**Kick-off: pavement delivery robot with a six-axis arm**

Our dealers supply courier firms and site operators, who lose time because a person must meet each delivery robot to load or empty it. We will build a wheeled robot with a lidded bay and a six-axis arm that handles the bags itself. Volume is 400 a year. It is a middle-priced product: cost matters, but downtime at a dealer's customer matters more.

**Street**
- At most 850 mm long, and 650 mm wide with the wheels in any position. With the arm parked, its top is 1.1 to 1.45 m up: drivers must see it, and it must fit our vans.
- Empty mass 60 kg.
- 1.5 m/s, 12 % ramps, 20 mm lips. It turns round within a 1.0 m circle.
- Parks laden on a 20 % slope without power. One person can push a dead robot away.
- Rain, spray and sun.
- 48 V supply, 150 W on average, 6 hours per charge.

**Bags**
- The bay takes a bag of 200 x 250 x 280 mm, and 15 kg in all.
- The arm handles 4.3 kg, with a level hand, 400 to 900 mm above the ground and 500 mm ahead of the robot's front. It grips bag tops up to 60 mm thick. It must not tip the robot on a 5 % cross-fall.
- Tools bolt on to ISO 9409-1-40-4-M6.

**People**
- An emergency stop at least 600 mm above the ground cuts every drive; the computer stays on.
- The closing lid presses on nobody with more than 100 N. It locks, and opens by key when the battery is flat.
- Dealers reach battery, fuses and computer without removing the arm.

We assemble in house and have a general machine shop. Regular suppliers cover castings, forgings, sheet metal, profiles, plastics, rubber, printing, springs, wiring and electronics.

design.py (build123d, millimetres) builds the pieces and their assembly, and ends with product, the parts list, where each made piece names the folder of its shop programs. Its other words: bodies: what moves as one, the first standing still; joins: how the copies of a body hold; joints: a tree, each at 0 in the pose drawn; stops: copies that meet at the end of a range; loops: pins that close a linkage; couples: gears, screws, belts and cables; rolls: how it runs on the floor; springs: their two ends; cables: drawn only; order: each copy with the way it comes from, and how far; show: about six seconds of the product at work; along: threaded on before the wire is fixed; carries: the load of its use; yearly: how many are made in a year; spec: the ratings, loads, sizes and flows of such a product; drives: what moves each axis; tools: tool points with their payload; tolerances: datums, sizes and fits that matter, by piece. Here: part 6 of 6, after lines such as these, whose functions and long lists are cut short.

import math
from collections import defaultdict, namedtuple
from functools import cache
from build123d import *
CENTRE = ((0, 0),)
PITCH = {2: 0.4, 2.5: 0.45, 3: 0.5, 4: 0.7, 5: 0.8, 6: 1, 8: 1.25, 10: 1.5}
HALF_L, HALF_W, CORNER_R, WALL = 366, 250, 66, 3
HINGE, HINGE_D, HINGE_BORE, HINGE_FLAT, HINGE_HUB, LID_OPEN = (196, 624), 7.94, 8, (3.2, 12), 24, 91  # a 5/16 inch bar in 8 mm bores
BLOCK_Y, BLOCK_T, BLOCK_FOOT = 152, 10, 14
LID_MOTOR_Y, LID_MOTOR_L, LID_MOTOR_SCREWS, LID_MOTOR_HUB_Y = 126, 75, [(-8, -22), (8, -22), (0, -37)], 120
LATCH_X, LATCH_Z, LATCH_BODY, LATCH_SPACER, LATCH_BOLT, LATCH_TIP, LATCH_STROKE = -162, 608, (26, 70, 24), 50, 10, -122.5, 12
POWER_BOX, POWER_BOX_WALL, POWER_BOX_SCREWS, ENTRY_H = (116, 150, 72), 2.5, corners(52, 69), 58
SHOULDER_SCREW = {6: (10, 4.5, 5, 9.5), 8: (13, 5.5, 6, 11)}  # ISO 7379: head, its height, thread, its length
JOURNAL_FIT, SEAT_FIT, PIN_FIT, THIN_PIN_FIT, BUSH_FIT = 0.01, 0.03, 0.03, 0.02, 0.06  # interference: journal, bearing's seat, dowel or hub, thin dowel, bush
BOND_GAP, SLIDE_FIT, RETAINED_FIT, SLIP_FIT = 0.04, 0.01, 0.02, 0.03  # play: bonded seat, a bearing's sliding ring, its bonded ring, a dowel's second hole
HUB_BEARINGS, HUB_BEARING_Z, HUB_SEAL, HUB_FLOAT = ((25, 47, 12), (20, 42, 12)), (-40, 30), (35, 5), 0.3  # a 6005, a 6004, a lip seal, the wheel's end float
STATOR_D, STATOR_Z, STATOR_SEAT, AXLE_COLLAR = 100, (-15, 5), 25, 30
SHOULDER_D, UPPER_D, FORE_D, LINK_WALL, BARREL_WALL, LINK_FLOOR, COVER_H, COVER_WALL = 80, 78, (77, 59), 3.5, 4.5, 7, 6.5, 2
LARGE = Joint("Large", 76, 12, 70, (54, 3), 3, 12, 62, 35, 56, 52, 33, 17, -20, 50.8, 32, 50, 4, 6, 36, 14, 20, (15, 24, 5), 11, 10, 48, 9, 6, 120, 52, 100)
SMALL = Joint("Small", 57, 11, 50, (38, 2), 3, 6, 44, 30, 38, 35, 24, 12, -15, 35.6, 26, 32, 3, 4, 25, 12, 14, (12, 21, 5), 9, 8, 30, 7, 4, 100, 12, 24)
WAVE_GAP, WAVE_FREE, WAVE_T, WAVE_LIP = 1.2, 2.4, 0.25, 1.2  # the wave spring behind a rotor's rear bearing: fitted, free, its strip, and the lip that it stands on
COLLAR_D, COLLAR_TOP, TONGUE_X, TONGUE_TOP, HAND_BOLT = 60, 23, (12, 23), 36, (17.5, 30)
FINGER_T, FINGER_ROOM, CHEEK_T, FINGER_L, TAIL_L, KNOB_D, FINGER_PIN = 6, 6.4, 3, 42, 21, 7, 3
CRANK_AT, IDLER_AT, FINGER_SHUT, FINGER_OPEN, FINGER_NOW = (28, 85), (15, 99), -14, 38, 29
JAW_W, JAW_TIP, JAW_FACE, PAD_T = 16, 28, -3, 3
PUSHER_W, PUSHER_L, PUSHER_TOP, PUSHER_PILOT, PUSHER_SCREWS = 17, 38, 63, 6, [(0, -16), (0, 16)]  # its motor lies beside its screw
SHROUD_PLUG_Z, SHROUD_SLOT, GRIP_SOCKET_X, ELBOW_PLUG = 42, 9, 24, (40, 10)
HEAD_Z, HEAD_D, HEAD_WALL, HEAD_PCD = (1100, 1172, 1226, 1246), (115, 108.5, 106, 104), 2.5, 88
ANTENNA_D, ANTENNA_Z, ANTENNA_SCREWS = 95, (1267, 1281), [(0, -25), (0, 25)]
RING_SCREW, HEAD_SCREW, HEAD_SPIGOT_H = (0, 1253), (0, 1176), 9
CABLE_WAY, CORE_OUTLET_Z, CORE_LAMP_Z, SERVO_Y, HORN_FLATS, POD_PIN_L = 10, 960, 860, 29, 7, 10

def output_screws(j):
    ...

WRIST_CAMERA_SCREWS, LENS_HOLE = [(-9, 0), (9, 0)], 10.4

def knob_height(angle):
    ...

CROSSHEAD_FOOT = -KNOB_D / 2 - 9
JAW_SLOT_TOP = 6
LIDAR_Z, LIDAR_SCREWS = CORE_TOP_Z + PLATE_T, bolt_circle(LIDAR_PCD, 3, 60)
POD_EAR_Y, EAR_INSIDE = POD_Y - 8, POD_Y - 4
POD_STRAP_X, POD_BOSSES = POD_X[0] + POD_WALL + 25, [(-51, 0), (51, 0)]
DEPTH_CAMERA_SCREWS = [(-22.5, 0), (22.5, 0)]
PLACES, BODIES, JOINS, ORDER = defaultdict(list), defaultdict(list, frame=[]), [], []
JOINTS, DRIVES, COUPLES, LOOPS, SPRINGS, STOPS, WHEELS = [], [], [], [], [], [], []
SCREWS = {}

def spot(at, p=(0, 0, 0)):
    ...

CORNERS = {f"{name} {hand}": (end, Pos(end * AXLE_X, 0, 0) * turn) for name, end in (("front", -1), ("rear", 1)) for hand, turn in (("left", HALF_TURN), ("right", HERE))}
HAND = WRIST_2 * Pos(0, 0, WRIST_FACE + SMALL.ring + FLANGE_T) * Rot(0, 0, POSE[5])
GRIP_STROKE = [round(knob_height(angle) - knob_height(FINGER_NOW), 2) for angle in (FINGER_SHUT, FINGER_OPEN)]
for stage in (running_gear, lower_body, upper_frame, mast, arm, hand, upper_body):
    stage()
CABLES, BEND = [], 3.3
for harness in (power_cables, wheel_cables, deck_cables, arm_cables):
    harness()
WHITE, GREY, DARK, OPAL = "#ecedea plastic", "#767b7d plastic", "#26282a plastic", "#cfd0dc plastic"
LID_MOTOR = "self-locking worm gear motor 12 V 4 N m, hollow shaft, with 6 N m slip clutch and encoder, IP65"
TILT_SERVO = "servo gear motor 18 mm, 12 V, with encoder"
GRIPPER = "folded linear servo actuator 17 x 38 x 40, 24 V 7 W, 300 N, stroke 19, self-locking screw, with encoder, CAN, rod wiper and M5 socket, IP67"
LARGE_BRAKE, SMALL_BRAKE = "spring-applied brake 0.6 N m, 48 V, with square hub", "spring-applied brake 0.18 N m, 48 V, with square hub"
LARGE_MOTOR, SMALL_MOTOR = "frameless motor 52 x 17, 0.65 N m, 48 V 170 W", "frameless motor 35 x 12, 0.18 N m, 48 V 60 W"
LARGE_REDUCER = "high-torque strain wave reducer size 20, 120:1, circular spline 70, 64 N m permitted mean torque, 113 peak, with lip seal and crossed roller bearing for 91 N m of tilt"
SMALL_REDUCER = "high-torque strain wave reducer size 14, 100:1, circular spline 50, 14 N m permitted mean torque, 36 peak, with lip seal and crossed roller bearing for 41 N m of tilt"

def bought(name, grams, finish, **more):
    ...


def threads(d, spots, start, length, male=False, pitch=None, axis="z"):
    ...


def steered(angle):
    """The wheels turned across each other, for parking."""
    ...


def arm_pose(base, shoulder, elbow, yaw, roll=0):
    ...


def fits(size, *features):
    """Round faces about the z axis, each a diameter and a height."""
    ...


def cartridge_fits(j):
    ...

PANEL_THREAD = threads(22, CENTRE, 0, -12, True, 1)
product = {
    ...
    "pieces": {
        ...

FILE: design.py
        "Power box": bought("enclosure 116 x 150 x 75, IP65, with membrane cable entries", 165, "#9aa0a3 plastic", material="PC V0", threads=threads(3, POWER_BOX_SCREWS, POWER_BOX[2], -8)),
        "Power box lid": bought("lid of the power box, with its gasket", 55, "#9aa0a3 plastic", material="PC V0"),
        "Scanner": bought("2D lidar scanner 12 V, 170 degrees used", 170, "black plastic"),
        "Chin sensor": bought("infrared time-of-flight sensor bar for kerbs, drops and feet, 12 V 2 W, IP65", 28, "black plastic"),
        "Camera": bought("wide-angle camera for a 22 mm panel hole, USB, with sealing washer", 30, "black plastic", threads=PANEL_THREAD),
        "Headlamp LED": bought("LED bar 12 V 3 W", 8, "white plastic"),
        "Marker LED": bought("LED bar 12 V 0.6 W", 2, "white plastic"),
        "Mast LED": bought("LED bar 12 V 2 W", 7, "white plastic"),
        "Stop button": bought("emergency stop button 22 mm, two channels and a third break contact, IP65", 65, "red plastic", threads=PANEL_THREAD),
        "Release lock": bought("key lock 22 mm that pulls the latch by a Bowden cable", 45, "stainless steel", threads=PANEL_THREAD),
        "Brake release": bought("key switch 22 mm with spring return, 60 V 3 A, IP65", 40, "stainless steel", threads=PANEL_THREAD),
        "Main switch": bought("latching main switch 22 mm, 60 V", 35, "stainless steel", threads=PANEL_THREAD),
        "Charging socket": bought("capped charging socket 22 mm, 60 V 10 A", 35, "black plastic", threads=PANEL_THREAD),
        "Panel nut": bought("lock nut M22 x 1", 6, "steel", threads=threads(22, CENTRE, 0, 4, pitch=1)),
        "Lid motor": bought(LID_MOTOR, 320, "steel", threads=threads(4, LID_MOTOR_SCREWS, BLOCK_Y, -8, axis="y")),
        "Lid motor output": bought(LID_MOTOR, 60, "steel", threads=threads(5, [(LID_MOTOR_HUB_Y, 0)], HINGE_HUB / 2, (HINGE_BORE - HINGE_HUB) / 2, axis="x")),
        "Dowel 3x12": {"bought": "ISO2338 3x12"},
        "Dowel 2.5x6": {"bought": "ISO2338 2.5x6"},
        "Dowel 3x8": {"bought": "ISO2338 3x8"},
        "Dowel 3x16": {"bought": "ISO2338 3x16"},
        "Dowel 5x14": {"bought": "ISO2338 5x14"},
        "Dowel 6x14": {"bought": "ISO2338 6x14"},
        "Speaker": bought("enclosed speaker 4 ohm 3 W", 14, DARK),
        "Lidar": bought("3D lidar, 16 lines, 12 V 10 W, Ethernet", 830, "black plastic", threads=threads(4, LIDAR_SCREWS, LIDAR_Z, 9)),
        "Lidar seal": bought("self-adhesive soft EPDM foam strip 9 x 8.5, 335 long", 1.5, "black foam", material="foam"),
        "Antenna": bought("multi-band GNSS antenna", 130, WHITE, threads=threads(4, ANTENNA_SCREWS, HEAD_Z[3], 9) + threads(3, [RING_SCREW], 3.2 - ANTENNA_D / 2, 6.8, axis="x")),
        "Depth camera": bought("stereo depth camera 90 x 25 x 25, USB", 75, "#2a2522 plastic", threads=threads(3, DEPTH_CAMERA_SCREWS, POD_STRAP_X, -6, axis="x")),
        "Tilt servo": bought(TILT_SERVO, 38, "steel"),
        "Tilt servo output": bought(TILT_SERVO, 7, "steel", threads=threads(5, CENTRE, EAR_INSIDE, -10, axis="y")),
        "Pod pivot screw": bought("shoulder screw 6 x 10, M5 end", 6, "blackened steel", threads=threads(5, CENTRE, -POD_PIN_L, -SHOULDER_SCREW[6][3], True, -PITCH[5])),
        "Wrist camera": bought("wrist camera module 24 V 2 W, single-pair Ethernet, 100 degrees of view, IP67", 14, "black plastic", threads=threads(2.5, WRIST_CAMERA_SCREWS, 0, -7)),
        "Hand plug": bought("M8 panel plug with square flange and gasket, 6 pins, 30 V 1.5 A, IP67", 9, "steel"),
        "Hand seal": {"bought": "ORING 15x2"},
        "Grip actuator": bought(GRIPPER, 90, "steel", threads=threads(3, PUSHER_SCREWS, COLLAR_TOP, 7) + threads(5, [(0, SHROUD_PLUG_Z)], GRIP_SOCKET_X, -6, pitch=0.5, axis="x")),
        "Grip plug": bought("angled cable plug with M5 coupling screw, 4 pins, IP67", 5, "steel", threads=threads(5, [(0, SHROUD_PLUG_Z)], GRIP_SOCKET_X, -5, True, 0.5, "x")),
        "Grip rod": bought(GRIPPER, 6, "steel", threads=threads(3, CENTRE, knob_height(FINGER_NOW) + CROSSHEAD_FOOT, 5, True)),
        "Large stator": bought(LARGE_MOTOR, 140, "copper"),
        "Large rotor": bought(LARGE_MOTOR, 68, "steel"),
        "Large brake": bought(LARGE_BRAKE, 72, "blackened steel"),
        "Large brake disc": bought(LARGE_BRAKE, 10, "steel"),
        "Large brake hub": bought(LARGE_BRAKE, 6, "steel"),
        "Large tube seal": bought("radial lip seal 10 x 15 x 3 NBR", 0.6, "black rubber", material="rubber NBR"),
        "Large tube bush": bought("PTFE-lined wrapped plain bush 10 x 12 x 8", 2, "bronze"),
        "Large wave spring": bought(f"wave spring washer for a 24 mm bearing seat, {WAVE_FREE} free, 30 N at {WAVE_GAP}", 0.3, "blackened steel", material="spring steel", flexible=True),
        "Large reducer": bought(LARGE_REDUCER, 300, "steel"),
        "Large flexspline": bought(LARGE_REDUCER, 205, "steel", threads=threads(LARGE.out_screw, output_screws(LARGE), LARGE.ring, LINK_FLOOR - 1 - LARGE.out_l)),
        "Large wave generator": bought(LARGE_REDUCER, 70, "steel"),
        "Large motor encoder ring": bought("magnetic encoder ring, bore 15", 5, "blackened steel"),
        "Large output encoder ring": bought("absolute magnetic encoder ring, bore 10", 2, "blackened steel"),
        "Large joint driver": bought("round servo drive board 48 V 10 A, CAN, with two encoder heads and brake output", 22, "green plastic"),
        "Small stator": bought(SMALL_MOTOR, 38, "copper"),
        "Small rotor": bought(SMALL_MOTOR, 21, "steel"),
        "Small brake": bought(SMALL_BRAKE, 28, "blackened steel"),
        "Small brake disc": bought(SMALL_BRAKE, 3, "steel"),
        "Small brake hub": bought(SMALL_BRAKE, 4, "steel"),
        "Small tube seal": bought("radial lip seal 8 x 12 x 3 NBR", 0.4, "black rubber", material="rubber NBR"),
        "Small tube bush": bought("PTFE-lined wrapped plain bush 8 x 10 x 8", 1.7, "bronze"),
        "Small wave spring": bought(f"wave spring washer for a 21 mm bearing seat, {WAVE_FREE} free, 30 N at {WAVE_GAP}", 0.2, "blackened steel", material="spring steel", flexible=True),
        "Small reducer": bought(SMALL_REDUCER, 135, "steel"),
        "Small flexspline": bought(SMALL_REDUCER, 95, "steel", threads=threads(SMALL.out_screw, output_screws(SMALL), SMALL.ring, LINK_FLOOR - 1 - SMALL.out_l)),
        "Small wave generator": bought(SMALL_REDUCER, 30, "steel"),
        "Small motor encoder ring": bought("magnetic encoder ring, bore 12, 21 across", 3, "blackened steel"),
        "Small output encoder ring": bought("absolute magnetic encoder ring, bore 8", 2, "blackened steel"),
        "Small joint driver": bought("round servo drive board 48 V 4 A, CAN, with two encoder heads, brake output and a fused 24 V 1.5 A outlet", 13, "green plastic"),
        **{piece: {"bought": f"TAPPING {d}x{length}" if standard == "TAPPING" else f"{standard} M{d}x{length} with locking patch"} for piece, (standard, d, length) in SCREWS.items()},
    },
    # About the sizes as drawn, these bands make the rotors' journals k6, their rear seats H7 and their bonded front seats G7, and the axles' journals g6 in P7 seats.
    "tolerances": {
        "Axle": fits("js6", (STATOR_SEAT + PIN_FIT, 0), *((size[0] - SLIDE_FIT, z + 6) for size, z in zip(HUB_BEARINGS, HUB_BEARING_Z))),
        **{piece: fits("JS7", (size[1] - SEAT_FIT, z + 6)) for piece, size, z in zip(("Hub cover", "Hub cap"), HUB_BEARINGS, HUB_BEARING_Z)},
        **cartridge_fits(LARGE), **cartridge_fits(SMALL),
        "together": [["Upright", "Carrier plate"]],
    },
    "bodies": dict(BODIES),
    "joins": JOINS,
    "joints": JOINTS,
    "loops": LOOPS,
    "couples": COUPLES,
    "springs": SPRINGS,
    "stops": STOPS,
    "drives": DRIVES,
    # The tool point lies between the shut jaws. The arm carries 5 kg, of which the hand takes 0.7.
    "tools": [{"on": "Tool flange-1", "at": spot(HAND, (0, 0, IDLER_AT[1] + FINGER_L + (JAW_SLOT_TOP + JAW_TIP) / 2)), "payload_kg": 4.3}],
    "rolls": {"along": [-1, 0, 0], "wheels": WHEELS},
    "carries": [{"on": ["Tub-1"], "newtons": 150}],
    "cables": CABLES,  # each sheath is drawn without its cores, its plug and its spare length
    "order": ORDER,
    "show": [
        {"move": {"roll": 400, "camera tilt": 25, "latch": LATCH_STROKE}, "seconds": 1},
        {"move": {**steered(45), "lid": LID_OPEN, **arm_pose(95, -12, -85, -90)}, "seconds": 1.2},
        {"move": arm_pose(10, -45, -70, 90, 60), "seconds": 1.3},
        {"move": {"grip": GRIP_STROKE[0]}, "seconds": 0.4},
        {"move": arm_pose(180, -5, -85, 90), "seconds": 1.5},
        {"move": arm_pose(180, -12, -105, 90), "seconds": 0.6},
        {"move": {"grip": 0}, "seconds": 0.4},
    ],
    "spec": {"grams": 60000, "size": [None, 2 * HALF_W, ANTENNA_Z[1]], "volts": 48, "watts": 150, "run_hours": 6, "use": "vehicle, outdoor"},
}
